**Kick-off: robot for wheel-forming cells**

Line builders who equip car-wheel plants want a six-axis machine-tending robot arm, supplied with a gripper for forged wheel blanks. It takes blanks from a conveyor and loads flow-forming machines, three shifts a day. We plan 1,500 a year.

**Work**
- It carries 210 kg on the tool flange, gripper included. The load's centre of mass is up to 300 mm ahead of the flange and 200 mm off its axis.
- The wrist centre reaches 2.3 m from the robot's vertical axis at any height from 1.0 to 2.1 m above the floor.
- Machines may stand anywhere round it, so there is no dead sector. A half turn with full load takes 3 s at most.
- It repeats a position within ±0.5 mm.

**Blanks**
- The main blank is aluminium, 19 kg and 580 mm over its rim, and is held on a 510 mm band under that rim. Below the band come a 476 mm waist and a 500 mm lower rim. Others are held on diameters down to 370 mm, without changing parts.
- No blank may fall in any attitude, even when power fails.

**Interfaces and site**
- The tool flange follows ISO 9409-1-125-6-M10, since customers also fit their own tools.
- A separate cabinet, designed by another group, holds the amplifiers and supplies 400 V. The cells have no compressed air.
- Coolant mist is constant: IP54.
- Fixed parts stay within 1.3 × 1.3 m of floor, cabinet plugs apart. The whole weighs 2,400 kg at most.
- Plants rearrange their cells with their own fork trucks. The forks are 125 × 45 mm and spread to 1,050 mm over their outsides.
- Fitters lubricate it and renew the gripper's cables without opening a drive.

**Our shop**
We build heavy machinery. We cannot finish gear teeth after hardening, and we assemble by hand with ordinary lifting gear.

---

**What 210 kg asks of each joint**

The load's centre lies 235 + 300 mm ahead of the wrist centre and 200 mm off axis, a lever of 571 mm. So J4 and J5 each hold 210 × 9.81 × 0.571 = 1,180 N m, and J6 holds 210 × 9.81 × 0.2 = 412 N m. At the elbow the lever is up to 1,300 + 571 = 1,871 mm, which gives 3,850 N m. The arm beyond the elbow adds about 1,750 by estimate, so J3 needs 5,600 N m. At full lean J2 sees more than 10,000 N m with the load at the flange, and 210 × 9.81 × (0.571 − 0.235) = 690 more with it at the brief's distance.

**Reach at 2.1 m**

I take a lower arm of 1,075 mm and a forearm of 1,280 mm, set 225 mm above the elbow axis. Stretched out, they span 2,375 mm from a shoulder that stands 312 mm off the vertical axis. Bolted straight to the floor, the shoulder is 670 mm up, and at a height of 2.1 m the wrist reaches √(2,375² − 1,430²) + 312 = 2,208 mm, which is too short. A longer arm would load J2 more. A 595 mm pedestal gives 2,535 mm there. At 1.0 m, where J2's 76° lean limits it, the reach is 2,544 mm.

The pedestal is welded from S235 plate: a 38.1 mm floor plate, 9.53 mm walls and ribs, and a 31.75 mm top. Its four seats are milled to 29 mm after welding and stress relief.

**Taking the lean off J2**

A 30 N m motor through a ratio of 249 gives 30 × 249 × 0.85 = 6,350 N m, rated at 6,300. That is far below 10,700. A counterweight 0.6 m behind the shoulder would need 6,480 / (9.81 × 0.6) = 1,100 kg, which breaks the mass limit. A gas cylinder has to keep its pressure.

I use three nested steel springs in a swinging can. They pull a pin 200 mm behind J2. At full lean they give 32.5 kN on a 199 mm lever, or 6,480 N m. The drive's worst share is then about 5,200 + 690 = 5,890 N m, by estimate.

**Drives with little play**

Play of 3 arcminutes in a planetary gearbox would move the wrist 2.3 mm at full reach. All six joints therefore get bought cycloidal reducers, whose main bearings also carry the links. J2 and J3 have their motors on the joint axis. J1's motor stands beside its axis, so that the middle stays free for cables.

J3 is rated 6,100 N m. Three 14 kg wrist motors at the wrist would add over 500 N m and use up its margin, so they sit on the back of the elbow housing. Their gear pairs, 28:68, 34:62 and 42:54 at module 2, all have 96 mm centres. Three equal motors thus fit round one axis. Concentric tubes of 55, 40 and 25 mm carry the motion through the forearm, and mitre gears turn it in the wrist. Turning J4 also moves J5 and J6, which the controller must correct. The rated torques are 1,500, 1,370 and 960 N m.

**No dead sector, yet a hard stop**

A fixed stop on J1 would cost the width of stop and dog. Instead, a pin under the turret pushes a slider 53 mm either way before it meets an ear, about 2° past ±180°. The pin is a 55 mm bar of S355, meant to bend and be replaced. S355 this thick yields at 335 MPa, so the pin's plastic moment is 55³/6 × 335 MPa = 9.3 kN m, and 27° of bending takes at least 4.4 kJ. At 95°/s arm and load would bring about 4.3 kJ with the load at the flange. With it 300 mm ahead, 210 × (3.22² − 2.92²) × 1.66² / 2 = 530 J would come on top, or 4.8 kJ in all. The pin would then rely on the steel's hardening as it bends. So J1's top speed is 80°/s, which leaves 4.8 × (80/95)² = 3.4 kJ. A motor that still pushes with 10,000 N m while the pin bends adds about 1.3 kJ, or 4.7 kJ in all, so the pin must become thicker, and the yoke be checked for its greater force. Polyurethane buffers stop J2 and J3.

**Holding a blank without air**

One 4 N m servo motor turns a left-hand and a right-hand ball screw of 10 mm lead through a 38:42 pair. Each jaw gets 4 × 42/38 × 2π/0.01 × 0.88 / 2 = 1,220 N, rated at 1,100. Two motors would have to be kept in step. Vee jaws centre the blank, and a keeper on each finger stands in its waist, so that shape holds it along its axis. The motor's brake keeps the grip when power fails. The jaws travel from 330 to 580 mm gripping diameter.

**Castings, plate and gears at 1,500 a year**

Turret, lower arm, wrist and balancer can are sand-cast ductile iron, the base is grey iron, and the elbow housing and forearm are A356. Cores give hollow links with bosses where the reducers sit. Welded versions would need many fitted pieces, and relief before boring. The castings ask for draft, rounded corners and stock on every seat.

Gears are 16MnCr5, hobbed and case-hardened. An outside gear shop hones the flanks, since ours cannot. Cable brackets and the connector box are cut from sheet, and bent where needed.

**Cables across the turning joints**

The main harness rises through a 90 mm pipe on J1's axis. Half a turn over 600 mm of free length is 300° a metre; cables up to 6 mm thick bear about 330. It then climbs a channel in the lower arm. The gripper has its own conduit with a plug at each end, and a bought slip ring takes J6's turns.

**Moving, building and servicing it**

Four pockets on the cast base take the truck's forks. Each is 184 × 84 mm inside, with its inner edge 386 mm from the middle.

Pedestal, J1 unit, lower arm, balancer, elbow, forearm, wrist and hand go together in that order. The balancer is closed in a press. The wrist is built on a bench and slid onto the splined shafts. The arm's gear chambers and the hand's gear housing have grease inlets and outlets outside.

**Check against the brief**

- 210 kg: not shown yet. J2 at 5,890 of 6,300 N m and J3 at 5,600 of 6,100 pass by under a tenth on estimated masses, so both must be worked out from the pieces' real weights. J5 needs 1,310 of 1,370, even if the wrist's whole 90 kg hung 150 mm ahead of its axis. A load test is due.
- Three shifts a day: life isn't shown. Reducers, bearings, gears, springs and twisted cables must be worked out for the buyer's cycle, which we have yet to ask for.
- Reach: met, with 2,535 mm at the worst height.
- No dead sector: met, 360°.
- Half turn: to be tested. 4.8 kJ at 95°/s means 3,490 kg m², so 10,000 N m peak gives 180/80 + 0.5 = 2.75 s at J1's 80°/s.
- ±0.5 mm: to be tested.
- Blanks: the stroke covers 370 to 510 mm. The main blank is held by shape. The keepers suit only its waist, so the need is missed for the others. Friction alone, at 0.1 on wet metal, gives those 4 × 1,100 / (2 cos 15°) × 0.1 = 230 N, hardly more than the 186 N that 19 kg weighs at rest. The keepers must be reshaped from the other blanks' drawings until they catch every one; till then the hand may carry only the main blank.
- Tool flange, 400 V and no air: met. The slip ring stands 16 mm ahead of the flange, so it comes off for tools wider than 160 mm. IP54: to be tested.
- Floor: met, 1,156 × 1,178 mm.
- Mass: met at 1,900 kg specified; the pieces may add up to about 2,080.
- Forks: met, at 1,022 mm over their outsides.
- Lubrication: met. The hand's gear housing too has a grease nipple and an outlet plug in its wall; without them it would have to be opened.
- Gripper cables: met. The conduit unplugs at both ends, and the slip ring comes off with its leads once the hand is unbolted.
- 1,500 a year: the outside honing, and dressing the edges of large plates and castings by hand, are not costed, and have to be before release.

These weak spots stay open, and conduit, lug, dowel and J1's pin must be changed before release:

- Near J4 −345° the conduit bends to a radius of 48 mm where 99 is usual, so it is a wearing part there until its loop is widened or J4's range cut.
- The hand suits the 19 kg blank; 210 kg is the flange's rating.
- Eight of the wrist's twelve screws need a bit socket on a torque wrench.
- The J2 stop lug may just yield in one corner of its root at 200 kN; the root needs a larger blend than its 18 mm.
- The energies at the stops are sums, still to be tried, above all that of J1's pin.
- In an overrun at the lower end of J3, one dowel of the elbow stop may crush its hole in the aluminium housing; it needs a third dowel, or steel bushes round both.

The model below has keepers for the main blank only. I hold back its release until they catch the others too and the changes named above are made.

design.py (build123d, millimetres) builds the pieces and their assembly, and ends with product, the parts list, where each made piece names the folder of its shop programs. Its other words: bodies: what moves as one, the first standing still; joins: how the copies of a body hold; joints: a tree, each at 0 in the pose drawn; stops: copies that meet at the end of a range; loops: pins that close a linkage; couples: gears, screws, belts and cables; springs: their two ends; order: each copy with the way it comes from, and how far; show: about six seconds of the product at work; stands: false if it is held, hung or bolted down; mounted: what a wall, door or bench holds; yearly: how many are made in a year; spec: the ratings, loads, sizes and flows of such a product; drives: what moves each axis; tools: tool points with their payload; harnesses: wires and cables with their ends, holds and runs, cut to length; tolerances: datums, sizes and fits that matter, by piece. Part 1 of 5:

FILE: design.py
"""Six-axis 210 kg robot on a pedestal, with a servo hand for wheel blanks."""
from collections import defaultdict, namedtuple
from contextlib import contextmanager
from functools import cache
from math import acos, atan2, cos, degrees, dist, hypot, pi, radians, sin, sqrt, tan

from build123d import *


# ---------------------------------------------------------------- forms in which sizes are listed

# kind: clear, tap, tap through, ream, ream through, clinch; sunk: counterbore depth; passage: the drill's depth, where it goes on under a port or a reamer
Holes = namedtuple("Holes", "at spots d depth kind sunk passage", defaults=("clear", 0, 0))
Groove = namedtuple("Groove", "at inner outer high")  # a ring between two radii, from z = 0 of a place
Round = namedtuple("Round", "outer inner", defaults=((),))  # steps of (diameter, from, to)
Gear = namedtuple("Gear", "teeth blank key")
Panel = namedtuple("Panel", "corners holes windows flanges", defaults=((), (), ()))  # a flange: (from, to, angle, Panel), left of from -> to
Motor = namedtuple("Motor", "side pilot circle bolt flange length shaft shoulder tip key cap plug")
Reducer = namedtuple("Reducer", "rear spigot flange thick body top ring race out face pilot end hollow cranks crank planet planet_z case_bolts out_bolts")
Mitre = namedtuple("Mitre", "module teeth width bore hub front back key")
Key = namedtuple("Key", "wide high long seat hub")
Plug = namedtuple("Plug", "thread r high long")
Coil = namedtuple("Coil", "wire outer turns free hand")
Buffer = namedtuple("Buffer", "d high thread stud")
Spline = namedtuple("Spline", "teeth start end")  # involute, module 1, 20 degrees
Shaft = namedtuple("Shaft", "rear tube front")


def frame(origin=(0, 0, 0), z=(0, 0, 1), x=(1, 0, 0)):
    return Plane(origin, x_dir=x, z_dir=z).location


def left(y, x=0, z=0):
    """A face that looks along +y."""
    return frame((x, y, z), (0, 1, 0))


def right(y, x=0, z=0):
    """A face that looks along -y."""
    return frame((x, y, z), (0, -1, 0))


def ahead(x, y=0, z=0):
    """A face that looks along +x."""
    return frame((x, y, z), (1, 0, 0), (0, 1, 0))


def behind(x, y=0, z=0):
    """A face that looks along -x."""
    return frame((x, y, z), (-1, 0, 0), (0, 1, 0))


def up(z):
    return Pos(0, 0, z)


def down(z):
    return Pos(0, 0, z) * Rot(180, 0, 0)


def polar(r, angle):
    return (r * cos(radians(angle)), r * sin(radians(angle)))


def about(centre, r, angle):
    return tuple(a + b for a, b in zip(centre, polar(r, angle)))


def circle_of(r, count, start=None):
    return [polar(r, (180 / count if start is None else start) + 360 * k / count) for k in range(count)]


def arcs_of(r, count, pitch):
    """Three clusters of bolts, between a reducer's crankshafts."""
    return [polar(r, a + pitch * (k - (count - 1) / 2)) for a in (0, 120, 240) for k in range(count)]


def four(x, y, cx=0, cy=0):
    return [(cx + i * x, cy + j * y) for i, j in ((1, 1), (-1, 1), (-1, -1), (1, -1))]


def rect(x0, y0, x1, y1, r=0):
    return [(x0, y0, r), (x1, y0, r), (x1, y1, r), (x0, y1, r)]


def cornered(points, i, j):
    """An outline of the first quadrant, mirrored into another."""
    return [(i * x, j * y, r) for x, y, r in points][::i * j]


def flipped(spots):
    """The same spots, seen from the other side."""
    return [(x, -y) for x, y in spots]


# ---------------------------------------------------------------- standard sizes

PITCH = {3: 0.5, 4: 0.7, 5: 0.8, 6: 1, 8: 1.25, 10: 1.5, 12: 1.75, 16: 2, 20: 2.5}
CLEAR = {3: 3.4, 4: 4.5, 5: 5.5, 6: 6.6, 8: 9, 10: 11, 12: 13.5, 16: 17.5, 20: 24}
HEAD = {3: 5.5, 4: 7, 5: 8.5, 6: 10, 8: 13, 10: 16, 12: 18, 16: 24, 20: 30}  # ISO 4762
SOCKET = {3: 2.5, 4: 3, 5: 4, 6: 5, 8: 6, 10: 8, 12: 10, 16: 14, 20: 17}
KEY6, KEY8, KEY10 = Key(6, 6, 16, 3.5, 2.8), Key(8, 5, 18, 3.1, 2.1), Key(10, 8, 25, 5, 3.3)  # DIN 6885
CLINCH = {4: (5.4, 7.9, 2), 6: (8.7, 11, 4)}  # self-clinching nuts: shank, body, height
CIRCLIPS = {37: (1.5, 3.6, 39, 1.6), 52: (2, 4.7, 55, 2.15), 62: (2, 5.5, 65, 2.15), 68: (2.5, 6.1, 71, 2.65), 90: (3, 7.6, 93.5, 3.15)}  # DIN 472 by bore: thick, wide, and the groove's diameter and width
LIP_SEALS = {"J4 shaft": (62, 80, 10), "J5 shaft": (45, 60, 7), "J6 shaft": (28, 47, 7), "J4 input": (65, 85, 10), "J4 carrier": (60, 72, 8), "Sleeve": (48, 72, 8), "Bend": (85, 105, 10), "Stub": (22, 28, 4)}  # shaft, bore, width
NEEDLES = (22, 28, 20)  # HK 2220
DOWELS = {5: 24, 8: 24, 16: 40}  # ISO 8734: length by diameter
LEAD_IN = 0.5  # chamfer on turned ends and bores
PRESS = 0.03  # a gear is shrunk on by this much: the fit carries its peak torque twice over, and the key secures it
BUSH_PRESS, PIPE_PRESS, SEAL_PRESS = 0.06, 0.09, 0.3  # oversize of what only its fit holds
BUSH_BORE = 0.07  # a bush comes this much over size (E7); pressing it in closes it by 0.05
SNUG = 0.012  # k5 and N7 bearing seats
SEAT_PLAY = 0.5  # behind a reducer's spigot
SLIP = 0.04  # a sliding shaft or spigot is this much under its bore
SHEET, BEND_R = 3.04, 3.5
BEND = SHEET + BEND_R  # outer radius of a bend
THICK_SHEET, THICK_BEND_R = 4.76, 6
FINGER_T = FORK_T = TOP_RAW = 31.75
YOKE_T = DOG_T = 38.1
MODULE, BACKLASH = 2, 0.08  # off each finished tooth; after hardening the flanks are honed from the ground bore, to ISO 1328 grade 6, for up to 16 m/s
SPLINE_PLAY, RUN_OUT = 0.07, 12  # off each tooth of a spline, and the neck into which its hob runs
BEARINGS = {"6824": (120, 150, 16), "6011": (55, 90, 18), "6008": (40, 68, 15), "6304": (20, 52, 15), "6808": (40, 52, 7), "6705": (25, 32, 4), "6904": (20, 37, 9),
            "6004": (20, 42, 12), "6005": (25, 47, 12), "6916": (80, 110, 16), "3210": (50, 90, 30.2), "3206": (30, 62, 23.8)}  # bore, outside, width
SEALED = ("6004", "6005", "6808", "6705", "6904")  # 2RS


def clip_groove(number, at):
    """For the circlip on a bearing's outer ring; z of the place points to the bore's mouth."""
    bore = BEARINGS[number][1]
    return Groove(at, bore / 2 - 1, CIRCLIPS[bore][2] / 2, CIRCLIPS[bore][3])


def neck(spline):
    return Groove(up(spline.start - RUN_OUT), spline.teeth / 2 - 1.4, spline.teeth / 2 + 2, RUN_OUT)


def port(at, spots, wall, d=8):
    """A tapped mouth for a nipple or a plug, drilled on through the wall."""
    return Holes(at, spots, d, 10, "tap", passage=wall)


def seal_groove(face, r):
    """In a face, for an O-ring of 3 mm cord: it is squeezed by 20%."""
    return Groove(face * up(-2.4), r, r + 4, 2.4)


# ---------------------------------------------------------------- axes and pose

PEDESTAL_H = 595
SHOULDER_OUT, SHOULDER_UP, ARM_L, ELBOW_UP, FOREARM_L, WRIST_L = 312, 670, 1075, 225, 1280, 235
POSE = {"J1": -108.5, "J2": -37, "J3": -74.5, "J4": -17, "J5": 87, "J6": 8}
# J3 is counted against the lower arm
LIMITS = {"J1": (-180, 180), "J2": (-60, 76), "J3": (-80, 170), "J4": (-360, 360), "J5": (-125, 125), "J6": (-360, 360)}

BASE = up(PEDESTAL_H)
TURRET = BASE * Rot(0, 0, POSE["J1"] - 90)
ARM = TURRET * Pos(SHOULDER_OUT, 0, SHOULDER_UP) * Rot(0, POSE["J2"], 0)
ELBOW = ARM * up(ARM_L) * Rot(0, -POSE["J3"], 0)
WRIST = ELBOW * Pos(FOREARM_L, 0, ELBOW_UP) * Rot(POSE["J4"], 0, 0)
BENT = WRIST * Rot(0, -POSE["J5"], 0)
HAND = BENT * Pos(WRIST_L, 0, 0) * Rot(POSE["J6"], 0, 0)

# ---------------------------------------------------------------- bought drives

MAIN_PLUG, POWER_PLUG, ENCODER_PLUG = Plug(40, 18, 24, 60), Plug(23, 11.5, 17, 42), Plug(17, 8.5, 14, 32)
MAIN_MOTOR = Motor(174, 114.3, 200, 12, 18, 205, 32, 50, 79, KEY10, 104, MAIN_PLUG)
WRIST_MOTOR = Motor(130, 110, 145, 8, 12, 195, 24, 8, 58, KEY8, 104, POWER_PLUG)
HAND_MOTOR = Motor(90, 80, 100, 6, 10, 160, 19, 17, 38, KEY6, 84, POWER_PLUG)
PILOT_H, CAP_H, CAP_SEAT, CAP_SCREW = 5, 46, 18, (4, 16)
ROTOR_SHARE, AIR_GAP = 0.66, 0.6  # a ten-pole rotor, as a share of its stator's diameter
POWER_SOCKET = (20, 32)  # its mouth above the body's side, and ahead of the body's end
ENCODER_SOCKET = (4, 27)  # its mouth at least above the body's side, and behind the body's end

# Radii, and heights from the face on which the case is bolted
RV1 = Reducer(-42, 178, 215, 54, 215, 54, 152, 14, 145, 56, 145, 64, 66, 106, 16, 38, -56, (12, circle_of(197, 24)), (16, arcs_of(118, 4, 20)))
RV2 = Reducer(-50, 178, 215, 35, 215, 35, 150, 18, 165, 61, 140, 80, 30, 62, 17, 44, 62, (12, circle_of(197, 24)), (12, arcs_of(113, 9, 12)))
RV3 = Reducer(-45, 158, 198, 35, 198, 35, 135, 16, 156, 66, 125, 85, 30, 55, 15, 37, 67, (10, circle_of(179, 24)), (12, arcs_of(101, 8, 13)))
RV4 = Reducer(-25, 94, 122, 16, 102, 38, 84, 8, 92, 50, 53, 56, 36, 55, 9, 19, -37, (8, circle_of(112, 12)), (10, circle_of(74, 12)))
# Friction under the carrier's screws holds 6,000 N m on J5, and 3,500 N m on J6
RV5 = Reducer(-20, 92, 113, 16, 93, 44, 81, 8, 96, 45.5, 76, 52, 30, 46, 8, 19, 40, (8, circle_of(104, 16)), (12, arcs_of(66, 3, 18) + circle_of(45, 3, 0)))
RV6 = Reducer(-13, 78, 98, 14, 80, 44, 70, 8, 69, 45.5, 65, 50, 20, 34, 7, 14, 38, (8, circle_of(90, 12)), (10, arcs_of(51, 2, 38) + arcs_of(51, 2, 82)))
J6_DOWEL, J6_CLOCK = (49, 0), Rot(0, 0, 30)
J1_DRAIN = (130, 46)  # radius and angle of the J1 carrier's grease way
RATIO = {"J1": 35.6, "J2": 249, "J3": 241, "J4": 65, "J5": 81, "J6": 81}
RING_PINS, PLANET_W = 40, 10
MOTOR_GAP = 43  # from a main motor's flange to the back of its reducer

# ---------------------------------------------------------------- pedestal

FLOOR_T, TOP_T, WALL_T, WALL_R = 38.1, 29, 9.53, 15
PEDESTAL_X, PEDESTAL_Y = 315, (-400, 480)
WALL_H = PEDESTAL_H - TOP_T - FLOOR_T
PEDESTAL_MID, PEDESTAL_HALF = sum(PEDESTAL_Y) / 2, (PEDESTAL_Y[1] - PEDESTAL_Y[0]) / 2
FLOOR_PLATE = Panel(rect(-480, -580, 480, 580, 8), windows=[rect(-24, PEDESTAL_HALF - 55, 24, PEDESTAL_HALF + 45, 23)])  # the slot drains the pedestal under its rear wall
FLOOR_HOLES = {"anchors": Holes(up(FLOOR_T), four(420, 520), 20, FLOOR_T), "eye": Holes(up(FLOOR_T), [(-410, -380)], 16, FLOOR_T, "tap through")}
WALL_FLAT, WALL_LEG = PEDESTAL_X - WALL_T - WALL_R, Panel(rect(0, 0, WALL_H, PEDESTAL_HALF - WALL_T - WALL_R))
PEDESTAL_WALL = Panel(rect(-WALL_FLAT, 0, WALL_FLAT, WALL_H), flanges=[((-WALL_FLAT, 0), (-WALL_FLAT, WALL_H), -90, WALL_LEG), ((WALL_FLAT, WALL_H), (WALL_FLAT, 0), -90, WALL_LEG)])
PEDESTAL_RIB, RIB_Y = Panel(rect(-285, 0, 285, WALL_H), windows=[rect(-170, 110, 170, WALL_H - 110, 60)]), 215
ANCHORS = four(195, 315) + four(228, 276)
TOP_SEAT = rect(132, 162, 324, 353, 8)  # milled down to TOP_T under each foot, flat to 0.1, once the pedestal is welded and stress-relieved
TOP_PLATE = Panel(rect(3 - PEDESTAL_X, PEDESTAL_Y[0] + 3, PEDESTAL_X - 3, PEDESTAL_Y[1] - 3, 22), [(180, 0, 60)])  # the harness's bend under J1 rests on it; the hole is a drain
TOP_HOLES = {"base": Holes(up(TOP_T), ANCHORS, 20, TOP_T, "tap through"), "clamps": Holes(up(TOP_RAW), four(220, 110), 8, TOP_RAW)}

# ---------------------------------------------------------------- base

FOOT_H, BASE_DECK, BASE_WALL, BASE_BACK = 42, 155, 20, 350
J1_FACE = 250  # where the turret lies on the J1 reducer
J1_AT = down(J1_FACE)
BASE_TOP, BASE_SEAT, BASE_UNDER, BASE_HOLE_R = J1_FACE - RV1.face, J1_FACE - RV1.end, 150, 68
BASE_QUARTER = [(300, 175, 30), (160, 250, 45), (160, 345, 26)]
BASE_FOOT, FOOT_PAD = rect(140, 170, 305, 345, 20), rect(176, 251, 298, 338, 14)
BASE_WINDOW = rect(-90, 22, 90, 122, 20)
FORK_Y, FORK_W = 285, 80
FORK_BOLTS = [(280, -21), (280, 21)]
# The J1 stop: a pin under the turret, the dog, pushes a slider against either ear of a yoke, 2 degrees past +-180.
J1_STOP_R, J1_STOP_Z, YOKE_GAP, YOKE_EAR, YOKE_FOOT, YOKE_H, YOKE_HALF, STOP_BOLT_H = 250, 166, 78, 122, 22, 61, 165, 42
YOKE_BOLTS, YOKE_DOWELS, YOKE_PAD = [(-149, 0), (149, 0)], [(-45, 0), (45, 0)], rect(-YOKE_HALF - 1, -22, YOKE_HALF + 1, 22, 8)
J1_STOP_AT = Pos(0, J1_STOP_R, J1_STOP_Z)
YOKE_SIDE = [(YOKE_HALF, 0, 2), (YOKE_HALF, YOKE_FOOT, 2), (YOKE_EAR, YOKE_FOOT, 3), (YOKE_EAR, YOKE_H, 3), (YOKE_GAP, YOKE_H, 2), (YOKE_GAP, YOKE_FOOT, 3)]
STOP_YOKE = Panel(YOKE_SIDE + cornered(YOKE_SIDE, -1, 1))
YOKE_HOLES = {"feet": Holes(left(YOKE_FOOT, 0, YOKE_T / 2), YOKE_BOLTS, 16, YOKE_FOOT),
              "dowels": Holes(left(YOKE_FOOT, 0, YOKE_T / 2), YOKE_DOWELS, 16, YOKE_FOOT, "ream through"),
              "shank": Holes(ahead(YOKE_EAR, STOP_BOLT_H, YOKE_T / 2), [(0, 0)], 20, YOKE_EAR - YOKE_GAP, "ream through"),
              "thread": Holes(behind(-YOKE_EAR, STOP_BOLT_H, YOKE_T / 2), [(0, 0)], 16, YOKE_EAR - YOKE_GAP, "tap through")}
# The slider's nose leans back, so that the blow presses it down into the yoke and its line passes through the ear
SLIDER_L, SLIDER_Z, NOSE_H, NOSE_LEAN = 50, (YOKE_FOOT + 1 - STOP_BOLT_H, YOKE_H - STOP_BOLT_H), 20, 20
SLIDER_SIDE = [(SLIDER_L / 2, SLIDER_Z[0], 4), (SLIDER_L / 2, SLIDER_Z[1], 4), (SLIDER_L / 2 - NOSE_H * tan(radians(NOSE_LEAN)), SLIDER_Z[1] + NOSE_H, 3)]
STOP_SLIDER = Panel(SLIDER_SIDE + cornered(SLIDER_SIDE, -1, 1))
SLIDER_HOLES = {"bolt": Holes(ahead(SLIDER_L / 2, 0, YOKE_T / 2), [(0, 0)], 20, SLIDER_L, "ream through")}
STOP_DOG_R, STOP_DOG_D, STOP_DOG_Z, DOG_SOCKET, DOG_BOSS_R = 256, 55, J1_STOP_Z + YOKE_H + 2, (310, 390), 300  # its tip's height; its socket's mouth and floor
STOP_DOG = Round([(40, STOP_DOG_Z, STOP_DOG_Z + 24), (STOP_DOG_D - 2 * SLIP, STOP_DOG_Z + 24, DOG_SOCKET[1])])
STOP_DOG_HOLES = {"screw": Holes(ahead(STOP_DOG_D / 2, 0, sum(DOG_SOCKET) / 2), [(0, 0)], 10, 22, "tap")}
DOG_BOSS, DOG_NOTCH = rect(185, -52, DOG_BOSS_R, 52, 14), rect(224, -68, 310, 68, 10)  # the notch in the turret's flange leaves it room to bend
DRAIN_R, DRAIN_Z = 222, 176
BOX_BOLTS = four(120, 38, 0, 82)
BASE_HOLES = {"anchors": Holes(up(FOOT_H), ANCHORS, 20, FOOT_H),
              "forks": Holes(up(FOOT_H), [p for x, y in FORK_BOLTS for p in four(x, FORK_Y + y)], 16, FOOT_H, "tap through"),
              "locating": Holes(up(FOOT_H), [(190, 268), (-190, -268)], 8, FOOT_H),
              "deck": Holes(up(BASE_DECK), four(245, 125), 8, BASE_WALL),
              "carrier": Holes(down(BASE_UNDER), RV1.out_bolts[1], 16, BASE_SEAT - BASE_UNDER),
              "stop": Holes(J1_STOP_AT, YOKE_BOLTS, 16, 42, "tap"),
              "stop dowels": Holes(J1_STOP_AT, YOKE_DOWELS, 16, 21, "ream"),
              "J1 outlet": port(Rot(0, 0, J1_DRAIN[1]) * ahead(DRAIN_R, 0, DRAIN_Z), [(0, 0)], DRAIN_R - J1_DRAIN[0] + 4, 10),
              "J1 drain": Holes(up(BASE_SEAT), [polar(*J1_DRAIN)], 6, BASE_SEAT - DRAIN_Z - 2),
              "box": Holes(left(BASE_BACK), flipped(BOX_BOLTS), 8, 15, "tap")}
# Its heel reaches in between the anchor screws; a quarter of the whole weight bends it with 100 MPa at the screws
FORK_PLATE = Panel([(250, -FORK_W / 2, 6), (560, -FORK_W / 2, 6), (560, FORK_W / 2, 6), (370, FORK_W / 2, 40), (320, 53, 40), (217, 53, 6), (217, 13, 6), (250, 13, 6)])
FORK_HOLES = {"bolts": Holes(up(FORK_T), FORK_BOLTS, 16, FORK_T), "eye": Holes(up(FORK_T), [(332, 0)], 16, FORK_T, "tap through")}
POCKET_W, POCKET_H, POCKET_WALL, POCKET_R, POCKET_X = 200, 100, 8, 16, 478

BOX_X, BOX_D, BOX_Z, BOX_H = 276, 260, 10, 212  # connector box: half width, depth, height of its floor, height
BOX_SIDE, BOX_LIP = BOX_H - 2 * BEND, 26
PANEL_SOCKETS = {"main": (-160, 70), "wrist": (0, 70), "signal": (160, 70)}  # across, and above the box's floor
SOCKET_BOLTS, SOCKET_WINDOW = four(65, 16), (56, 17.5)  # cut-out of a size 24 B heavy-duty housing
BATTERY_AT, BATTERY_BOLTS, BATTERY_CASE = (170, 148), [(-82, 0), (82, 0)], (148, 72, 40)
CELL_D, CELL_L, CELL_PITCH = 34.2, 61.5, 35  # IEC R20
BOARD_W, BOARD_D, BOARD_T, BOARD_HOLES, BOARD_AT, STANDOFF_H = 80, 50, 1.6, four(35, 20), (205, 95), 8
SADDLE_BOLTS = [(-54, 0), (54, 0)]
BOX_SADDLE_Y, EARTH_SPOTS, LUG_T = 42, [(x - 85, 110) for x, _ in PANEL_SOCKETS.values()], 1  # an earth screw for each socket
GLAND_Z, GLAND_HOLE, GLAND_BORE, GLAND_SQUEEZE = 69, 75, 49, 1.5  # the hole squeezes the grommet's wall by 12%


def on_wall(spots, at=(0, 0)):
    """Spots across the box and above its floor, on the flat of its front or rear wall."""
    return [(BOX_X + at[0] + x, at[1] + z - BEND) for x, z in spots]


FRONT_RIM, REAR_RIM = ([((0, BOX_SIDE), (2 * BOX_X, BOX_SIDE), angle, Panel(rect(0, 0, 2 * BOX_X, BOX_LIP)))] for angle in (-90, 90))
BOX_FRONT = Panel(rect(0, 0, 2 * BOX_X, BOX_SIDE), [(*p, 9) for p in on_wall(BOX_BOLTS, (0, -BOX_Z))] + [(*on_wall([(0, GLAND_Z)])[0], GLAND_HOLE)], flanges=FRONT_RIM)
BOX_REAR = Panel(rect(0, 0, 2 * BOX_X, BOX_SIDE), [(*on_wall([BATTERY_AT])[0], 18)], [[(*p, 2) for p in on_wall(four(*SOCKET_WINDOW), at)] for at in PANEL_SOCKETS.values()], REAR_RIM)
TRAY = Panel(rect(-BOX_X, BEND, BOX_X, BOX_D - BEND), flanges=[((BOX_X, BEND), (-BOX_X, BEND), 90, BOX_FRONT), ((-BOX_X, BOX_D - BEND), (BOX_X, BOX_D - BEND), 90, BOX_REAR)])
HOOD_ROWS, HOOD_PITCH = (-18, BOX_D - 18), range(-240, 241, 160)
HOOD_BOLTS = [(x, y) for y in HOOD_ROWS for x in HOOD_PITCH]
TRAY_HOLES = {"hood": Holes(up(BOX_H), HOOD_BOLTS, 6, SHEET, "clinch"),
              "sockets": Holes(left(BOX_D), [(a + x, -b - z) for a, b in PANEL_SOCKETS.values() for x, z in SOCKET_BOLTS], 4, SHEET, "clinch"),
              "battery": Holes(left(BOX_D, *BATTERY_AT), BATTERY_BOLTS, 4, SHEET, "clinch"),
              "board": Holes(Pos(*BOARD_AT, SHEET), BOARD_HOLES, 3, SHEET, "tap through"),
              "saddle": Holes(Pos(0, BOX_SADDLE_Y, SHEET), SADDLE_BOLTS, 6, SHEET, "clinch"),
              "earth": Holes(up(SHEET), EARTH_SPOTS, 6, SHEET, "clinch")}
HOOD_X, HOOD_Z = BOX_X + 0.5, BOX_H + 2
HOOD_SIDE = Panel(rect(0, 0, BOX_D, HOOD_Z - BEND_R))
HOOD = Panel([(-HOOD_X, 0), (8 - HOOD_X, -30, 6), (HOOD_X - 8, -30, 6), *rect(-HOOD_X, 0, HOOD_X, BOX_D)[1:]], [(*p, 7) for p in HOOD_BOLTS], flanges=[((-HOOD_X, 0), (-HOOD_X, BOX_D), -90, HOOD_SIDE), ((HOOD_X, BOX_D), (HOOD_X, 0), -90, HOOD_SIDE)])

GASKET_T, GASKET_W, GASKET_H = 6, 12, BOX_H  # foam, which the tray's edges squeeze to 4
HOOD_GASKET = Panel([(0, GASKET_H), (0, 0), (BOX_D, 0), (BOX_D, GASKET_H), (BOX_D - GASKET_W, GASKET_H), (BOX_D - GASKET_W, GASKET_W), (GASKET_W, GASKET_W), (GASKET_W, GASKET_H)])
RIM_GASKET, RIM_GASKET_T = Panel(rect(-BOX_X - 2, -10, BOX_X + 2, 18), [(x, 0, 7) for x in HOOD_PITCH]), 3  # the hood squeezes it to 2


def tie_slots(x=0, y=0):
    return [rect(x + side - 2, y - 6, x + side + 2, y + 6, 1) for side in (-14, 14)]


def saddle(gap, high, wide, tie_y=0):
    """A strap over the harness, gap wide and high inside; its origin is under the middle of its top."""
    foot_at, half = SADDLE_BOLTS[1][0] - gap / 2 - BEND, gap / 2 - BEND_R
    foot = Panel([(0, 0), (wide, 0), (wide, foot_at + 10, 5), (0, foot_at + 10, 5)], [(wide / 2, foot_at, 7)])
    leg = Panel(rect(0, 0, wide, high - BEND_R - BEND), flanges=[((0, high - BEND_R - BEND), (wide, high - BEND_R - BEND), 90, foot)])
    return Panel(rect(-half, -wide / 2, half, wide / 2), windows=tie_slots(0, tie_y), flanges=[((-half, -wide / 2), (-half, wide / 2), -90, leg), ((half, wide / 2), (half, -wide / 2), -90, leg)])


SADDLE_H, CLAMP_H, BRIDGE_H, CLAMP_TIE_Y = 56, 26, 92, 15
SADDLE, ARM_CLAMP, BRIDGE = saddle(58, SADDLE_H, 36), saddle(58, CLAMP_H, 50, CLAMP_TIE_Y), saddle(76, BRIDGE_H, 36)

# ---------------------------------------------------------------- turret and J1 drive

TURRET_R, TURRET_FLANGE, DRUM_R, DECK = 282, 22, 215, (380, 400)
DECK_PAD = DECK[1] + 3
DECK_OUTLINE = [(-335, -110, 25), (-335, 235, 60), (-238, 372, 30), (148, 372, 12), (148, 230, 80), (300, 80, 20), (395, 80, 20), (395, -95, 30), (170, -272, 150), (-150, -272, 90)]
TURRET_RIBS = [(25, 280), (50, 262), (68, 380), (80, 362), (93, 358), (106, 372), (120, 412), (142, 360), (165, 325), (192, 320), (220, 290), (245, 280), (278, 262), (308, 280), (335, 320)]  # angle, reach
J1_CHAMBER = (172, 360)  # radius and ceiling
J1_CENTRES, J1_MOTOR_ANGLE = 160, 262
J1_MOTOR_AT = Rot(0, 0, J1_MOTOR_ANGLE) * Pos(J1_CENTRES, 0, 0) * down(DECK_PAD)
PIPE_SEAL, PIPE_SEAL_Z = (100, 125, 12), 380
CABLE_PIPE = Round([(116, 0, 6), (100 + PIPE_PRESS, 6, 30), (100 - SLIP, 30, 232)], [(90, 0, 232)])
J1_WHEEL_Z = 323
J1_PINION = Gear(27, Round([(58, 0, 30)], [(32, 0, 30)]), KEY10)
J1_WHEEL = Gear(133, Round([(270, 0, 24)], [(120 + SLIP, 0, 24)]), None)
J1_WHEEL_HOLES = {"bolts": Holes(up(24), circle_of(75, 8), 8, 24)}
J2_FACE, DRUM_END, WELL_R = 85, -100, 176
J2_AT = left(J2_FACE, SHOULDER_OUT, SHOULDER_UP)
J2_MOTOR_AT = J2_AT * up(RV2.rear - MOTOR_GAP) * Rot(0, 0, 180)
BALANCER_Y, TRUNNION_X, CRANK_R = 195, -320, 200
CHEEK_IN, CHEEK_T = 161, 24  # from the balancer's middle to each support
CHEEK_Y = BALANCER_Y + CHEEK_IN + CHEEK_T
TRUNNIONS = {"outer": left(CHEEK_Y, TRUNNION_X, SHOULDER_UP), "inner": right(BALANCER_Y - CHEEK_IN - CHEEK_T, TRUNNION_X, SHOULDER_UP)}
PIN_FLANGE, PIN_BOLTS = 8, circle_of(37, 4)
PIN_HOLES = {"flange": Holes(down(0), PIN_BOLTS, 6, PIN_FLANGE)}
TRUNNION_PIN_HOLES = PIN_HOLES | {"grease": port(down(0), [(0, 0)], 59)}
OUTER_CHEEK = [(-245, 342, 6), (150, 342, 6), (150, 450, 30), (75, 550, 40), (-40, 590, 120), (-385, 795, 62), (-385, 610, 60), (-322, 545, 40), (-300, 470, 30), (-245, 440, 20)]
INNER_CHEEK = [(-250, 385), (-85, 385), (-120, 560, 100), (-385, 800, 62), (-385, 610, 60), (-250, 500, 60)]
CHEEK_PADS = [rect(-140, 500, -55, 560, 8), rect(-252, 520, -175, 612, 6), rect(36, 432, 64, 508, 12), rect(-234, 436, -206, 510, 12), rect(68, 347, 140, 373, 5), rect(-228, 347, -156, 373, 5), rect(102, 384, 142, 456, 8)]
HARNESS_WALL = Pos(-328, 218, 0) * Rot(0, 0, 55) * right(0)
SADDLE_PAD, MAST_PAD, MOTOR_PAD = rect(-66, -20, 66, 20, 8), rect(-38, -50, 38, 22, 8), rect(-90, -90, 90, 90, 16)
# The J2 stop: a lug on the arm meets a buffer 1 degree past either end. Squeezed to half its height, it takes the 3 kJ of arm and payload and ends at 200 kN
STOP_R, STOP_Y, STOP_HALF, LUG_ANGLE, J2_BUFFER = 268, 42, 45, 20, Buffer(80, 60, 12, 20)
BUFFER_AT = [Pos(SHOULDER_OUT, STOP_Y, SHOULDER_UP) * Rot(0, limit + way + LUG_ANGLE, 0) * frame((way * (STOP_HALF + J2_BUFFER.high), 0, STOP_R), (-way, 0, 0), (0, 0, 1)) for limit, way in zip(LIMITS["J2"], (-1, 1))]
BUFFER_BOSS = [(-100, 22), (-62, 0, 20), (42, 0), (42, -34, 12), (-95, -95, 40), (-195, -78)]
DECK_SADDLES = [Pos(-262, 130, DECK_PAD), Pos(110, 284, DECK_PAD) * Rot(0, 0, 90)]
MAST_AT, MAST_H, MAST_BOLTS = Pos(-170, -30, DECK_PAD), 235, [(-20, -30), (20, -30)]
MAST = Panel([(-35, -48, 6), (35, -48, 6), (35, 14), (-35, 14)], [(*p, 9) for p in MAST_BOLTS], flanges=[((-35, 14), (35, 14), 90, Panel([(0, 0), (70, 0), (70, MAST_H, 8), (0, MAST_H, 8)], windows=tie_slots(35, MAST_H - 25)))])
GUARD_BOLTS = [(122, 440), (122, 400)]
GUARD = Panel([(100, 382, 6), (148, 382, 6), (148, 428, 8), (205, 452, 10), (184, 548, 10), (100, 548, 6)], [(*p, 9) for p in GUARD_BOLTS])
TURRET_HOLES = {"J1 case": Holes(J1_AT, RV1.case_bolts[1], 12, 24, "tap"),
                "J1 motor": Holes(J1_MOTOR_AT * down(0), circle_of(MAIN_MOTOR.circle / 2, 4), 12, 21, "tap"),
                "J2 case": Holes(J2_AT, RV2.case_bolts[1], 12, 24, "tap"),
                "J2 motor": Holes(J2_MOTOR_AT * down(0), circle_of(MAIN_MOTOR.circle / 2, 4), 12, 21, "tap"),
                "rear saddle": Holes(DECK_SADDLES[0], SADDLE_BOLTS, 6, 12, "tap"),
                "front saddle": Holes(DECK_SADDLES[1], SADDLE_BOLTS, 6, 12, "tap"),
                **{f"{side} trunnion": Holes(at, PIN_BOLTS, 6, 14, "tap") for side, at in TRUNNIONS.items()},
                "deck": Holes(up(DECK[1]), [polar(310, a) for a in (86.5, 113, 131, 180)], 8, DECK[1] - DECK[0]),
                "mast": Holes(MAST_AT, MAST_BOLTS, 8, 16, "tap"),
                "guard": Holes(left(CHEEK_Y), flipped(GUARD_BOLTS), 8, CHEEK_T, "tap through"),
                "spare": Holes(left(CHEEK_Y), flipped([(-72, 532), (-122, 532), (50, 490), (50, 450), (-220, 494), (-220, 454)]), 10, CHEEK_T, "tap through"),
                "dogs": Holes(left(CHEEK_Y), [(x + 22 * k, -360) for x in (104, -192) for k in (-1, 0, 1)], 8, 12, "tap"),
                "rear buffer": Holes(BUFFER_AT[0], [(0, 0)], J2_BUFFER.thread, J2_BUFFER.stud + 3, "tap"),
                "front buffer": Holes(BUFFER_AT[1], [(0, 0)], J2_BUFFER.thread, J2_BUFFER.stud + 3, "tap"),
                "stop dog": Holes(ahead(DOG_BOSS_R, 0, sum(DOG_SOCKET) / 2), [(0, 0)], 10, DOG_BOSS_R - STOP_DOG_R - STOP_DOG_D / 2 + 1),
                "wall": Holes(HARNESS_WALL * down(-10), [(22, -442), (22, -408)], 8, 20, "tap through"),
                "J1 grease": Holes(up(DECK_PAD), [(45, 125), (-60, 120)], 8, DECK_PAD - J1_CHAMBER[1], "tap through"),
                "J2 grease": Holes(J2_MOTOR_AT * down(8), [(0, 141), (0, -141)], 8, MOTOR_GAP - 16, "tap through")}

# ---------------------------------------------------------------- balancer: z runs from the trunnions to the pin on the arm

PIN_AT = (SHOULDER_OUT - CRANK_R * cos(radians(POSE["J2"])) - TRUNNION_X, CRANK_R * sin(radians(POSE["J2"])))
ROD_OUT = hypot(*PIN_AT)
ROD_IN = SHOULDER_OUT - TRUNNION_X - CRANK_R  # with the arm upright
BALANCER = TURRET * frame((TRUNNION_X, BALANCER_Y, SHOULDER_UP), (PIN_AT[0], 0, PIN_AT[1]), (0, 1, 0))
CAN_R, CAN_BORE, CAN_BACK, CAN_FLOOR, CAN_MOUTH, COVER_H = 146, 126, -212, -192, 275, 55
CAN_BOSS = CHEEK_IN - 2
CAN_BOLTS = circle_of(136, 8)
TRUNNION_BUSH, ROD_BUSH, EYE_BUSH = (40, 50, 25), (36, 45, 40), (40, 50, 40)
PLUG_FLAT, PLUG_SUNK = rect(43, -90, 95, 90), 2  # milled across the back for each plug
CAN_HOLES = {"cover": Holes(up(CAN_MOUTH), CAN_BOLTS, 10, 22, "tap"), "lifting": Holes(down(CAN_BACK - 8), [(-55, 0), (55, 0)], 10, CAN_FLOOR - CAN_BACK + 8, "tap through")}
COVER_SEAT, COVER_NOTCH, COVER_TOP = 16, rect(126.5, -9.5, 165, 9.5, 9), COVER_H - 3
COVER_ROOM, COVER_STEP, COVER_FLOORS = 122, 95, (31, 35)  # the springs reach into the cover: radii and depths of their seats
COVER_NOTCHES = [Rot(0, 0, degrees(atan2(y, x))) * up(COVER_H) for x, y in CAN_BOLTS]
CAN_COVER_HOLES = {"bolts": Holes(up(COVER_SEAT), CAN_BOLTS, 10, COVER_SEAT), "vents": Holes(up(COVER_TOP), circle_of(72, 4), 10, COVER_TOP - COVER_FLOORS[1], "tap through")}
ROD_D, ROD_L, EYE_L, EYE_R, EYE_W = 36, 500, 80, 44, 44
# The rod's own ends are threaded M36 x 2, and a full stroke swings them by 8 MPa. Piston and eye are each jammed by a lock nut, at 600 N m and with thread locker
ROD_PITCH, ROD_IN_EYE, LOCK_NUT_H, PISTON_H = 2, 38, 18, 40
PISTON = Round([(244, 0, 22), (192, 22, 28), (147, 28, 34), (110, 34, PISTON_H)], [(ROD_D + 1, 0, 1), (ROD_D, 1, PISTON_H - 1), (ROD_D + 1, PISTON_H - 1, PISTON_H)])
ROD_SPAN = (-36, ROD_L + ROD_IN_EYE)
ROD_THREADS = (PISTON_H + LOCK_NUT_H + 6, ROD_IN_EYE + LOCK_NUT_H + 3)
ROD_GROUND = (ROD_SPAN[0] + ROD_THREADS[0], ROD_SPAN[1] - ROD_THREADS[1])
PISTON_Z = ROD_OUT - EYE_L - ROD_L + ROD_SPAN[0]  # its back face
EYE_OUTLINE = [(-EYE_L, -28, 4), (-35, -EYE_R, 30), (EYE_R, -EYE_R, EYE_R - 1), (EYE_R, EYE_R, EYE_R - 1), (-35, EYE_R, 30), (-EYE_L, 28, 4)]
EYE_MOUTH, EYE_THREAD, EYE_DRILLED = behind(-EYE_L, 0, EYE_W / 2), ROD_IN_EYE + 4, ROD_IN_EYE + 8
# Together 72 N/mm: 19 kN with the arm upright and 32.5 kN at full lean, a stroke of 340 MPa in each wire. There they are 74, 76 and 78 off solid; EN 13906-1 asks 73, 74 and 72 when cycled
SPRINGS = {"Inner": Coil(14, 140, 13, 725, "right"), "Middle": Coil(18, 185, 10, 745, "left"), "Outer": Coil(23, 240, 7.5, 725, "right")}
# Each is centred by a step of the piston and a step of the cover
SPRING_SEATS = {name: (PISTON_Z + PISTON.outer[step][2], CAN_MOUTH + COVER_FLOORS[step > 0]) for name, step in (("Inner", 2), ("Middle", 1), ("Outer", 0))}
PIN_SHOULDER = PIN_FLANGE + CHEEK_T + CHEEK_IN - CAN_BOSS - 0.4  # it keeps the can's bush off the cast cheek
TRUNNION_PIN = Round([(100, 0, PIN_FLANGE), (50 - SLIP, PIN_FLANGE, PIN_SHOULDER), (40 - SLIP, PIN_SHOULDER, 58)])
CRANK_PIN = Round([(92, 0, PIN_FLANGE), (40 - SLIP, PIN_FLANGE, 102)])

# ---------------------------------------------------------------- lower arm: z runs from J2 to J3

ARM_BOSSES, ARM_PARTING, ARM_WALL, ARM_EDGE = (175, 164), 218, 14, 20
ARM_FRONT = [(208, 200), (246, 400), (255, 600), (242, 790), (205, 970)]  # x, z
ARM_REAR = [(-80, 925), (-24, 790), (-6, 600), (-16, 400), (-58, 230)]
ARM_OUTER = [(240, -200), (240, 20, 300), (305, 290, 400), (305, 1270)]  # y, z, radius
ARM_INNER = [(195, 1270), (195, 890, 120), (150, 790, 200), (142, 680, 600), (102, 400, 500), (150, 190, 120), (150, -200)]
ARM_PAD, ARM_SPIGOT, ARM_COVER_PAD = 308, 15, rect(36, 344, 200, 592, 20)
ARM_SEATS = (J2_FACE + RV2.end, 213)  # the carrier's face, and the screws' seat
J3_FACE = 125
ELBOW_SEATS = (J3_FACE + RV3.end, 264)
DISH_RIMS = ([(155, 320)], [(137, 302, 16), (166, 310), (166, 320)])  # radius, y: how each boss's dish runs out into its face
ARM_J2_AT, ARM_J3_AT = left(0) * Rot(0, 0, 2), left(0, 0, ARM_L) * Rot(0, 0, -28)
CHANNEL = [(40, 120), (112, 120), (153, 340, 300), (153, 640, 500), (178, 900), (108, 900), (83, 640, 500), (83, 340, 300)]
CHANNEL_FLOOR = 250
ARM_COVER_BOLTS = four(63, 104, 118, 468)
ARM_COVER = Panel(rect(38, 346, 198, 590, 18), [(*p, 9) for p in ARM_COVER_BOLTS])
ARM_CLAMPS = [left(ARM_PAD, 102, 252) * Rot(0, 0, 10), left(ARM_PAD, 133, 795) * Rot(0, 0, 5)]
ARM_STUDS = [(20, 330), (222, 358), (22, 622), (228, 618), (-3, 865)]
ARM_WINDOWS, ARM_WINDOW_D = [(116, 470), (122, 660)], 76  # core openings on the inner side
CLEVIS = (152, BALANCER_Y - EYE_W / 2 - 2, BALANCER_Y + EYE_W / 2 + 2, 247)
SEAT_LAND, SEAT_RELIEF = 14, 3  # a carrier bears from this far inside its bolts; the raw middle of its seat lies lower
LUG_AT, LUG_BLEND, LUG_CORE_D = Rot(0, LUG_ANGLE, 0) * left(0, 0, STOP_R), 18, 40
LUG, LUG_BACKING, LUG_BACK_Y = rect(-STOP_HALF, -46, STOP_HALF, 42, 8), rect(-200, -85, 200, STOP_R), 185  # behind its lug the arm's wall is over 40 thick, from flank to flank and down to the boss
# The J3 stop: a pair of buffers on either end of a dog on the gear case meets a pad on the arm's inner side, 1 degree past the range; a pair takes 1 kJ and ends at 100 kN
J3_STOP_R, J3_STOP_Y, DOG_ANGLES, DOG_Y, J3_BUFFER, J3_BUFFER_PAIR = 247, 166, (44, 86), 146, Buffer(40, 40, 8, 14), [(0, -23), (0, 23)]
J3_STOP_HALF = J3_BUFFER_PAIR[1][1] + J3_BUFFER.d / 2
J3_PAD_AT = [Pos(0, J3_STOP_Y, ARM_L) * Rot(0, -limit - end - way, 0) * frame((J3_STOP_R, 0, way * J3_BUFFER.high), (0, 0, -way), (0, 1, 0)) for limit, end, way in zip(LIMITS["J3"], DOG_ANGLES, (-1, 1))]
J3_BOSS, J3_NOTCH = [(-21, 0), (44, 0), (60, -90), (10, -90), (-21, -50, 14)], rect(-50, -J3_STOP_HALF - 6, 24, J3_STOP_HALF + 6, 20)
J3_BACKING = [(100, 730), (158, 730), (182, 790), (227, 890), (227, ARM_L), (100, ARM_L)]  # y, z: behind these bosses the wall is 30 thick, up to the elbow
ARM_HOLES = {"J2": Holes(ARM_J2_AT * up(ARM_SEATS[1]), RV2.out_bolts[1], 12, ARM_SEATS[1] - ARM_SEATS[0]),
             "J3": Holes(ARM_J3_AT * up(ELBOW_SEATS[1]), RV3.out_bolts[1], 12, ELBOW_SEATS[1] - ELBOW_SEATS[0]),
             "crank": Holes(left(CLEVIS[3], -CRANK_R), PIN_BOLTS, 6, 14, "tap"),
             "cover": Holes(left(ARM_PAD), flipped(ARM_COVER_BOLTS), 8, 16, "tap"),
             "low clamp": Holes(ARM_CLAMPS[0], SADDLE_BOLTS, 6, 12, "tap"),
             "high clamp": Holes(ARM_CLAMPS[1], SADDLE_BOLTS, 6, 12, "tap"),
             "spare": Holes(left(ARM_PAD), flipped(ARM_STUDS), 10, 14, "tap"),
             "J2 grease": Holes(left(ARM_SEATS[1] - 12), [(-10, -74)], 8, ARM_SEATS[1] - 12 - ARM_SEATS[0], "tap through"),
             "J3 grease": Holes(left(ELBOW_SEATS[1] - 10, 0, ARM_L), [(4, -64)], 8, ELBOW_SEATS[1] - 10 - ELBOW_SEATS[0], "tap through")}

# ---------------------------------------------------------------- elbow housing and forearm: x runs along the forearm

J3_AT = left(J3_FACE)
J3_MOTOR_AT = J3_AT * up(RV3.rear - MOTOR_GAP) * Rot(0, 0, 90)
SPINE = ahead(0, 0, ELBOW_UP)  # the axis of J4
CASE_BACK, CASE_FRONT, CASE_HALF, CASE_WALL, MOTOR_OFFSET = 135, 320, 140, 24, 96 / sqrt(2)
CASE_ROWS = [(CASE_BACK, CASE_HALF, 30), (200, CASE_HALF, 36), (250, CASE_HALF - 1, 52), (290, 131, 98), (CASE_FRONT - 14, 127, 122)]  # x, half width, corner radius
WRIST_MOTOR_AT = {axis: SPINE * Pos(i * MOTOR_OFFSET, j * MOTOR_OFFSET, CASE_BACK) * Rot(0, 0, turn) for axis, i, j, turn in (("J4", 1, 1, 90), ("J5", -1, 1, 180), ("J6", -1, -1, 180))}
WRIST_MOTOR_BOLTS = [(i * MOTOR_OFFSET + x, j * MOTOR_OFFSET + y) for i, j in ((1, 1), (-1, 1), (-1, -1)) for x, y in circle_of(WRIST_MOTOR.circle / 2, 4) if i * x > 0 or j * y > 0]
ELBOW_WEB = [(-30, 0), (150, 0), (150, 211), (-30, 100)]
# The belly sweeps from the gear case round under the J3 motor. Each row: y, its back, its bottom, where the bottom turns up, its front, where the front turns in
BELLY_ROWS = [(119, -90, -200, 98, 280, -34), (91, -52, -217, 112, 290, -50), (63, -12, -215, 124, 292, -55), (35, 22, -202, 138, 292, -55),
              (7, 48, -184, 150, 291, -49), (-21, 70, -162, 162, 288, -41), (-49, 86, -134, 174, 282, -30)]
BELLY_RADII, BELLY_TOP, BELLY_WALL, J3_WELL_R = (120, 150), 130, 18, 140
ELBOW_SADDLES = [Pos(232, y, ELBOW_UP + CASE_HALF + 4) for y in (85, -70)]
OUTRIGGER_HALF, OUTRIGGER_FOOT, OUTRIGGER_L, OUTRIGGER_DIP = 66, 32, 110, 32  # it holds the harness beside the gear case
OUTRIGGER = Panel([(-OUTRIGGER_HALF, -20, 8), (OUTRIGGER_HALF, -20, 8), (OUTRIGGER_HALF, OUTRIGGER_FOOT), (-OUTRIGGER_HALF, OUTRIGGER_FOOT)], [(*p, 7) for p in SADDLE_BOLTS], flanges=[
    ((-OUTRIGGER_HALF, OUTRIGGER_FOOT), (OUTRIGGER_HALF, OUTRIGGER_FOOT), -OUTRIGGER_DIP,
     Panel([(0, 0), (2 * OUTRIGGER_HALF, 0), (2 * OUTRIGGER_HALF, OUTRIGGER_L + 20, 8), (0, OUTRIGGER_L + 20, 8)], [(OUTRIGGER_HALF + x, OUTRIGGER_L, CLINCH[6][0]) for x, _ in SADDLE_BOLTS]))])
OUTRIGGER_T, OUTRIGGER_R = THICK_SHEET, THICK_BEND_R
OUTRIGGER_NUTS = Holes(ELBOW_SADDLES[0] * Pos(0, OUTRIGGER_FOOT, -OUTRIGGER_R) * Rot(-OUTRIGGER_DIP, 0, 0) * Pos(0, OUTRIGGER_L, OUTRIGGER_R + OUTRIGGER_T), SADDLE_BOLTS, 6, OUTRIGGER_T, "clinch")
# The hand's cables part from the arm's at a plug pair on this bracket, which lies on the forearm and also holds their conduit
GUIDE_BOLTS, GUIDE_D, GUIDE_H, HOLDER_BOLTS = [(-44, 0), (44, 0)], 50, 38, [(0, -22), (0, 22)]
DRESS_PLUG, DRESS_REAR, DRESS_MOUTH, DRESS_BOLTS = Plug(40, 19, 0, 48), 28, 26, four(20, 20)
DRESS_TAB, DRESS_HALF, DRESS_UP, HOLDER_BACK = 60, 30, GUIDE_H - THICK_BEND_R, 88  # each holder stands this far from its socket's mouth
DRESS_HOLDER_Y = DRESS_TAB + THICK_BEND_R - DRESS_MOUTH - HOLDER_BACK
DRESS_SIDE = [(16, DRESS_HOLDER_Y - 32, 8), (54, -14, 10), (54, 14, 10), (DRESS_HALF, 34, 10), (DRESS_HALF, DRESS_TAB, 0)]

DRESS_BRACKET = Panel(DRESS_SIDE + cornered(DRESS_SIDE, -1, 1), [(*p, 7) for p in GUIDE_BOLTS], flanges=[
    ((-DRESS_HALF, DRESS_TAB), (DRESS_HALF, DRESS_TAB), 90, Panel([(0, 0), (2 * DRESS_HALF, 0), (2 * DRESS_HALF, DRESS_UP + 28, 6), (0, DRESS_UP + 28, 6)], [(DRESS_HALF, DRESS_UP, 35)]))])
DRESS_HOLES = {"holder": Holes(Pos(0, DRESS_HOLDER_Y, THICK_SHEET), HOLDER_BOLTS, 5, THICK_SHEET, "tap through"),
               "socket": Holes(right(DRESS_TAB + THICK_BEND_R, 0, THICK_SHEET + GUIDE_H), DRESS_BOLTS, 4, THICK_SHEET, "tap through")}
DOG_PAD, DOG_BOLTS, DOG_DOWELS = [(140, 164, 6), (158, 164, 8), (208, 220, 8), (208, 274, 8), (140, 274, 8)], [(154, 182), (190, 224), (156, 256)], [(158, 218), (190, 256)]
DOG_RADII = (J3_STOP_R - J3_STOP_HALF, J3_STOP_R + J3_STOP_HALF)
ELBOW_DOG = Panel([*((*polar(r, DOG_ANGLES[0]), 2) for r in DOG_RADII), (210, 280, 20), *((*polar(r, DOG_ANGLES[1]), 2) for r in DOG_RADII[::-1]), (*polar(217, sum(DOG_ANGLES) / 2), 180)])
DOG_HOLES = {"bolts": Holes(down(0), flipped(DOG_BOLTS), 12, DOG_T), "dowels": Holes(down(0), flipped(DOG_DOWELS), 16, DOG_T, "ream through"),
             **{f"{name} buffers": Holes(Rot(0, 0, end) * frame((J3_STOP_R, 0, DOG_Y + DOG_T - J3_STOP_Y), (0, way, 0), (0, 0, 1)), J3_BUFFER_PAIR, J3_BUFFER.thread, J3_BUFFER.stud + 2, "tap")
                for name, end, way in zip(("front", "rear"), DOG_ANGLES, (-1, 1))}}
ROOT_R, ROOT_T, ROOT_LAND, ROOT_SPIGOT, TUBE_R, TUBE_BORE, NOSE_X, NOSE_R, J4_FACE = 125, 25, 97, 80, 88, 70, 286, 58, 1015
WEB_X, J4_PORT_X, J4_PORT_R, J4_ROOM_R = 972, 980, 108, 80  # the web closes the J4 reducer's grease room
ROOT_BOLTS = circle_of(110, 12)
J4_AT = SPINE * up(J4_FACE)
ELBOW_HOLES = {"J3 case": Holes(J3_AT, RV3.case_bolts[1], 10, 24, "tap"),
               "J3 motor": Holes(J3_MOTOR_AT * down(0), circle_of(MAIN_MOTOR.circle / 2, 4), 12, 21, "tap"),
               "wrist motors": Holes(SPINE * down(CASE_BACK), flipped(WRIST_MOTOR_BOLTS), 8, 15, "tap"),
               "forearm": Holes(SPINE * up(CASE_FRONT), ROOT_BOLTS, 12, 31, "tap"),
               "outrigger": Holes(ELBOW_SADDLES[0], SADDLE_BOLTS, 6, 12, "tap"),
               "saddle": Holes(ELBOW_SADDLES[1], SADDLE_BOLTS, 6, 12, "tap"),
               "web": Holes(left(J3_FACE - 6), [(244, 25), (250, -58), (212, 64), (210, -58)], 8, 28),
               "drains": Holes(ahead(292), four(24, 35, -8, 19), 8, 40),
               "rear drains": Holes(behind(126), four(24, 35, -8, -19), 8, 36),
               "gear grease": Holes(up(ELBOW_UP + CASE_HALF + 4), [(180, 22), (180, -8)], 8, CASE_WALL + 4, "tap through"),
               "gear outlet": port(right(-CASE_HALF - 4), [(225, 165)], CASE_WALL + 6),
               "dog": Holes(left(DOG_Y), flipped(DOG_BOLTS), 12, 21, "tap"),
               "dog dowels": Holes(left(DOG_Y), flipped(DOG_DOWELS), 16, 21, "ream"),
               "J3 grease": Holes(J3_MOTOR_AT * down(0), [(0, -106)], 8, MOTOR_GAP - 8, "tap through")}
GUIDE_PAD = rect(-54, -16, 54, 16, 14)
FOREARM_PADS = [frame((0, TUBE_R + 4, z), (0, 1, 0)) for z in (505, 760)]
FOREARM_HOLES = {"root": Holes(up(CASE_FRONT + ROOT_T), ROOT_BOLTS, 12, ROOT_T), "J4 case": Holes(up(J4_FACE), RV4.case_bolts[1], 8, 17, "tap"),
                 "inlet": port(ahead(J4_PORT_R, 0, J4_PORT_X), [(0, 0)], J4_PORT_R - J4_ROOM_R + 1), "outlet": port(behind(-J4_PORT_R, 0, J4_PORT_X), [(0, 0)], J4_PORT_R - J4_ROOM_R + 1),
                 "rear fixture": port(down(CASE_FRONT - 8), circle_of(66, 4), 70), "front fixture": port(up(WEB_X), circle_of(66, 4), 40),  # plugged once the casting is milled
                 "bracket": Holes(FOREARM_PADS[0], GUIDE_BOLTS, 6, 13, "tap"), "guide": Holes(FOREARM_PADS[1], GUIDE_BOLTS, 6, 13, "tap")}

# The gear stack
PINIONS = {"J4": Gear(28, Round([(44, 0, 84), (60, 84, 106)], [(24, 0, 51), (34, 51, 106)]), KEY8),
           "J5": Gear(34, Round([(44, 0, 44), (72, 44, 66)], [(24, 0, 51), (34, 51, 66)]), KEY8),
           "J6": Gear(42, Round([(44, 0, 19), (88, 19, 41), (44, 41, 51)], [(24, 0, 51)]), KEY8)}
STACK = {"J4": Gear(68, Round([(140, 0, 20), (80, 20, 42), (68, 42, 66)], [(68 - SNUG, 0, 27), (60, 27, 35), (55 - PRESS, 35, 66)]), KEY8),
         "J5": Gear(62, Round([(128, 0, 20), (64, 20, 34), (52, 34, 52)], [(52 - SNUG, 0, 20), (47, 20, 28), (40 - PRESS, 28, 52)]), KEY8),
         "J6": Gear(54, Round([(112, 0, 20), (30, 20, 30)], [(20 - PRESS, 0, 30)]), KEY6)}
STACK_X = {"J4": 228, "J5": 188, "J6": 163}
# Each shaft's bearing and lip seal sit in the piece before it: in the forearm's nose, the J4 gear and the J5 gear. The inner ring lies between the shaft's shoulder and its gear's hub
STACK_BEARINGS = {"J4": "6011", "J5": "6008", "J6": "6304"}
STACK_CLIPS = {name: clip_groove(STACK_BEARINGS[name], down(z)) for name, z in (("J4", NOSE_X + 8), ("J5", 12), ("J6", 5))}
NOSE_SEAT, SEAL_GAP, ROOT_SEAL = 8 + BEARINGS["6011"][2], 1, seal_groove(SPINE * up(CASE_FRONT), 85)
# Each shaft is a drawn tube with two turned ends, laser-welded and straightened. The J6 shaft would whirl at 4,700 rpm, and turns at 2,565
SHAFTS = {"J4": Shaft(Round([(55 + SNUG, 265, 312), (62, 312, 326), (55, 326, 340), (48.9, 340, 355)], [(42, 265, 355)]),
                      Round([(55, 340, 930)], [(49, 340, 930)]),
                      Round([(48.9, 915, 930), (55 - SLIP, 930, 988)], [(42, 915, 988)])),
          "J5": Shaft(Round([(40 + SNUG, 217, 255), (45, 255, 264), (40, 264, 280), (33.9, 280, 295)], [(30, 217, 295)]),
                      Round([(40, 280, 1020)], [(34, 280, 1020)]),
                      Round([(33.9, 1005, 1020), (40 - SNUG, 1020, 1114)], [(28, 1005, 1108), (32 - SNUG, 1108, 1114)])),
          "J6": Shaft(Round([(20 + SNUG, 163, 208), (28, 208, 218), (25, 218, 230), (20.9, 230, 245)]),
                      Round([(25, 230, 1064)], [(21, 230, 1064)]),
                      Round([(20.9, 1054, 1064), (25 - SNUG, 1064, 1113)], [(15, 1054, 1110), (19, 1110, 1113)]))}
SHAFT_KEYS = {"J4": (KEY8, 280), "J5": (KEY8, 229), "J6": (KEY6, 178)}
SHAFT_SPLINES = {"J4": Spline(53, 958, 988), "J5": Spline(38, 1082, 1114), "J6": Spline(16, 1054, 1113)}  # the J6 shaft's is inside
STEADIES = {"J5": ("6808", 1046), "J6": ("6705", 1108)}  # they centre the front ends, in the J4 input gear and in the J5 shaft; the shafts float in them

# ---------------------------------------------------------------- wrist: lengths count from the apex of each mitre pair

BIG_MITRE, SMALL_MITRE = Mitre(3, 25, 12, 40, 56, 40, 64, KEY8), Mitre(2.5, 20, 11, 18, 32, 19, 38, KEY6)
WRIST_BACK, WRIST_RECESS = FOREARM_L - J4_FACE - RV4.face, 18
WRIST_FLANGE_R, WRIST_FLANGE_T, NECK_R, HUB_R, J5_FACE, TRUNNION_END = 88, 28, 55, 62, 66, 110
SLEEVE_BEARING, STUB_BEARING, CROSS_BEARING, CROSS_GEAR_AT = 100, 130, 70, 94
J5_SLEEVE = Round([(40 + PRESS, 40, 64), (60, 64, 100), (50 + SNUG, 100, 130), (LIP_SEALS["Sleeve"][0], 130, 199), (46, 199, 205)], [(28 - SNUG, 40, 65), (23, 65, 128), (32, 128, 130), (37 - SNUG, 130, 139), (37.2, 139, 199), (42, 199, 205)])
SLEEVE_KEYS, SLEEVE_SPLINE, SLEEVE_RELIEF = [(KEY8, 52)], Spline(38, 163, 205), Groove(up(160), 17.5, 20.5, 3)
# The stub runs in needles right behind its gear, which leaves it 50 MPa of bending at J6's peak
J6_STUB = Round([(18 + PRESS, 19, 38), (22 - SNUG, 38, 130), (20 + SNUG, 130, 139), (18 - SLIP, 139, 192)])
STUB_KEYS, STUB_SPLINE = [(KEY6, 28.5)], Spline(16, 166, 192)
CROSS_SHAFT, CROSS_KEYS = Round([(18 + PRESS, 19, 38), (36, 38, 70), (30 + SNUG, 70, 94), (24 + PRESS, 94, 128)]), [(KEY6, 28.5), (KEY8, 112)]
CROSS_GEAR = Gear(60, Round([(36, 0, 18), (124, 18, 34)], [(24, 0, 34)]), KEY8)
CROSS_CENTRES = MODULE * CROSS_GEAR.teeth
SPACER_SPAN = (SLEEVE_BEARING + BEARINGS["3210"][2], WRIST_BACK - (RV4.end - RV4.face) - 0.15)  # it ends just short of the J4 carrier
# The spacer carries the sleeve's seal, which is pressed in on the bench, and an O-ring
SLEEVE_SEAL_SPAN = (133, 133 + LIP_SEALS["Sleeve"][2])
WRIST_SPACER = Round([(89.9, *SPACER_SPAN)], [(81, SPACER_SPAN[0], SLEEVE_SEAL_SPAN[0]), (LIP_SEALS["Sleeve"][1], *SLEEVE_SEAL_SPAN), (64, SLEEVE_SEAL_SPAN[1], 147), (77, 147, SPACER_SPAN[1])])
SPACER_SEAL = Groove(up(184), 42.6, 46, 4)
# Radii: each cored room stands 3 or more off its mitre gear's tips; the gear goes in through the bored shoulder of its bearing
MITRE_ROOMS, MITRE_WAYS, SHOULDER_L = {"sleeve": 43, "cross": 31}, {"sleeve": 41.5, "cross": 28}, 9
ROOM_SLOT = rect(-84, -20, 0, 20, 8)  # opens the large mitre's room into the J5 reducer's seat, where a wall would be too thin to cast
# A lip seal parts the 6916 from the open air. It runs on a hardened ring, which is pressed on the trunnion and is the bearing's shoulder too
BEND_SEAL_Y, BEND_LIP_Y, BEND_LIP_R, HUB_END, HUB_LAND_R = CROSS_GEAR_AT - SEAL_GAP - LIP_SEALS["Bend"][2], 79, 47, 76, 48
SEAL_RING = Round([(LIP_SEALS["Bend"][0], HUB_END, CROSS_GEAR_AT)], [(81, HUB_END, HUB_END + 2), (BEARINGS["6916"][0] - PRESS, HUB_END + 2, CROSS_GEAR_AT - 2), (81, CROSS_GEAR_AT - 2, CROSS_GEAR_AT)])
STUB_CLIP = clip_groove("6904", up(STUB_BEARING + BEARINGS["6904"][2]))
CROSS_CLIPS = [clip_groove("3206", right(-CROSS_BEARING - BEARINGS["3206"][2], x)) for x in (0, CROSS_CENTRES)]  # they take the mitre gears' thrust
WRIST_SEAL, WRIST_SEAM = seal_groove(behind(-WRIST_BACK), 58), Groove(behind(16 - WRIST_BACK), WRIST_FLANGE_R - 1.5, WRIST_FLANGE_R + 1, 1)
J6_FACE = 169
J5_AT, J6_AT = left(J5_FACE), ahead(J6_FACE)
SIDE_PLATE_Y = (J5_FACE + 46, J5_FACE + RV5.end, J5_FACE + 66)  # inner face, the carrier's face, outer face
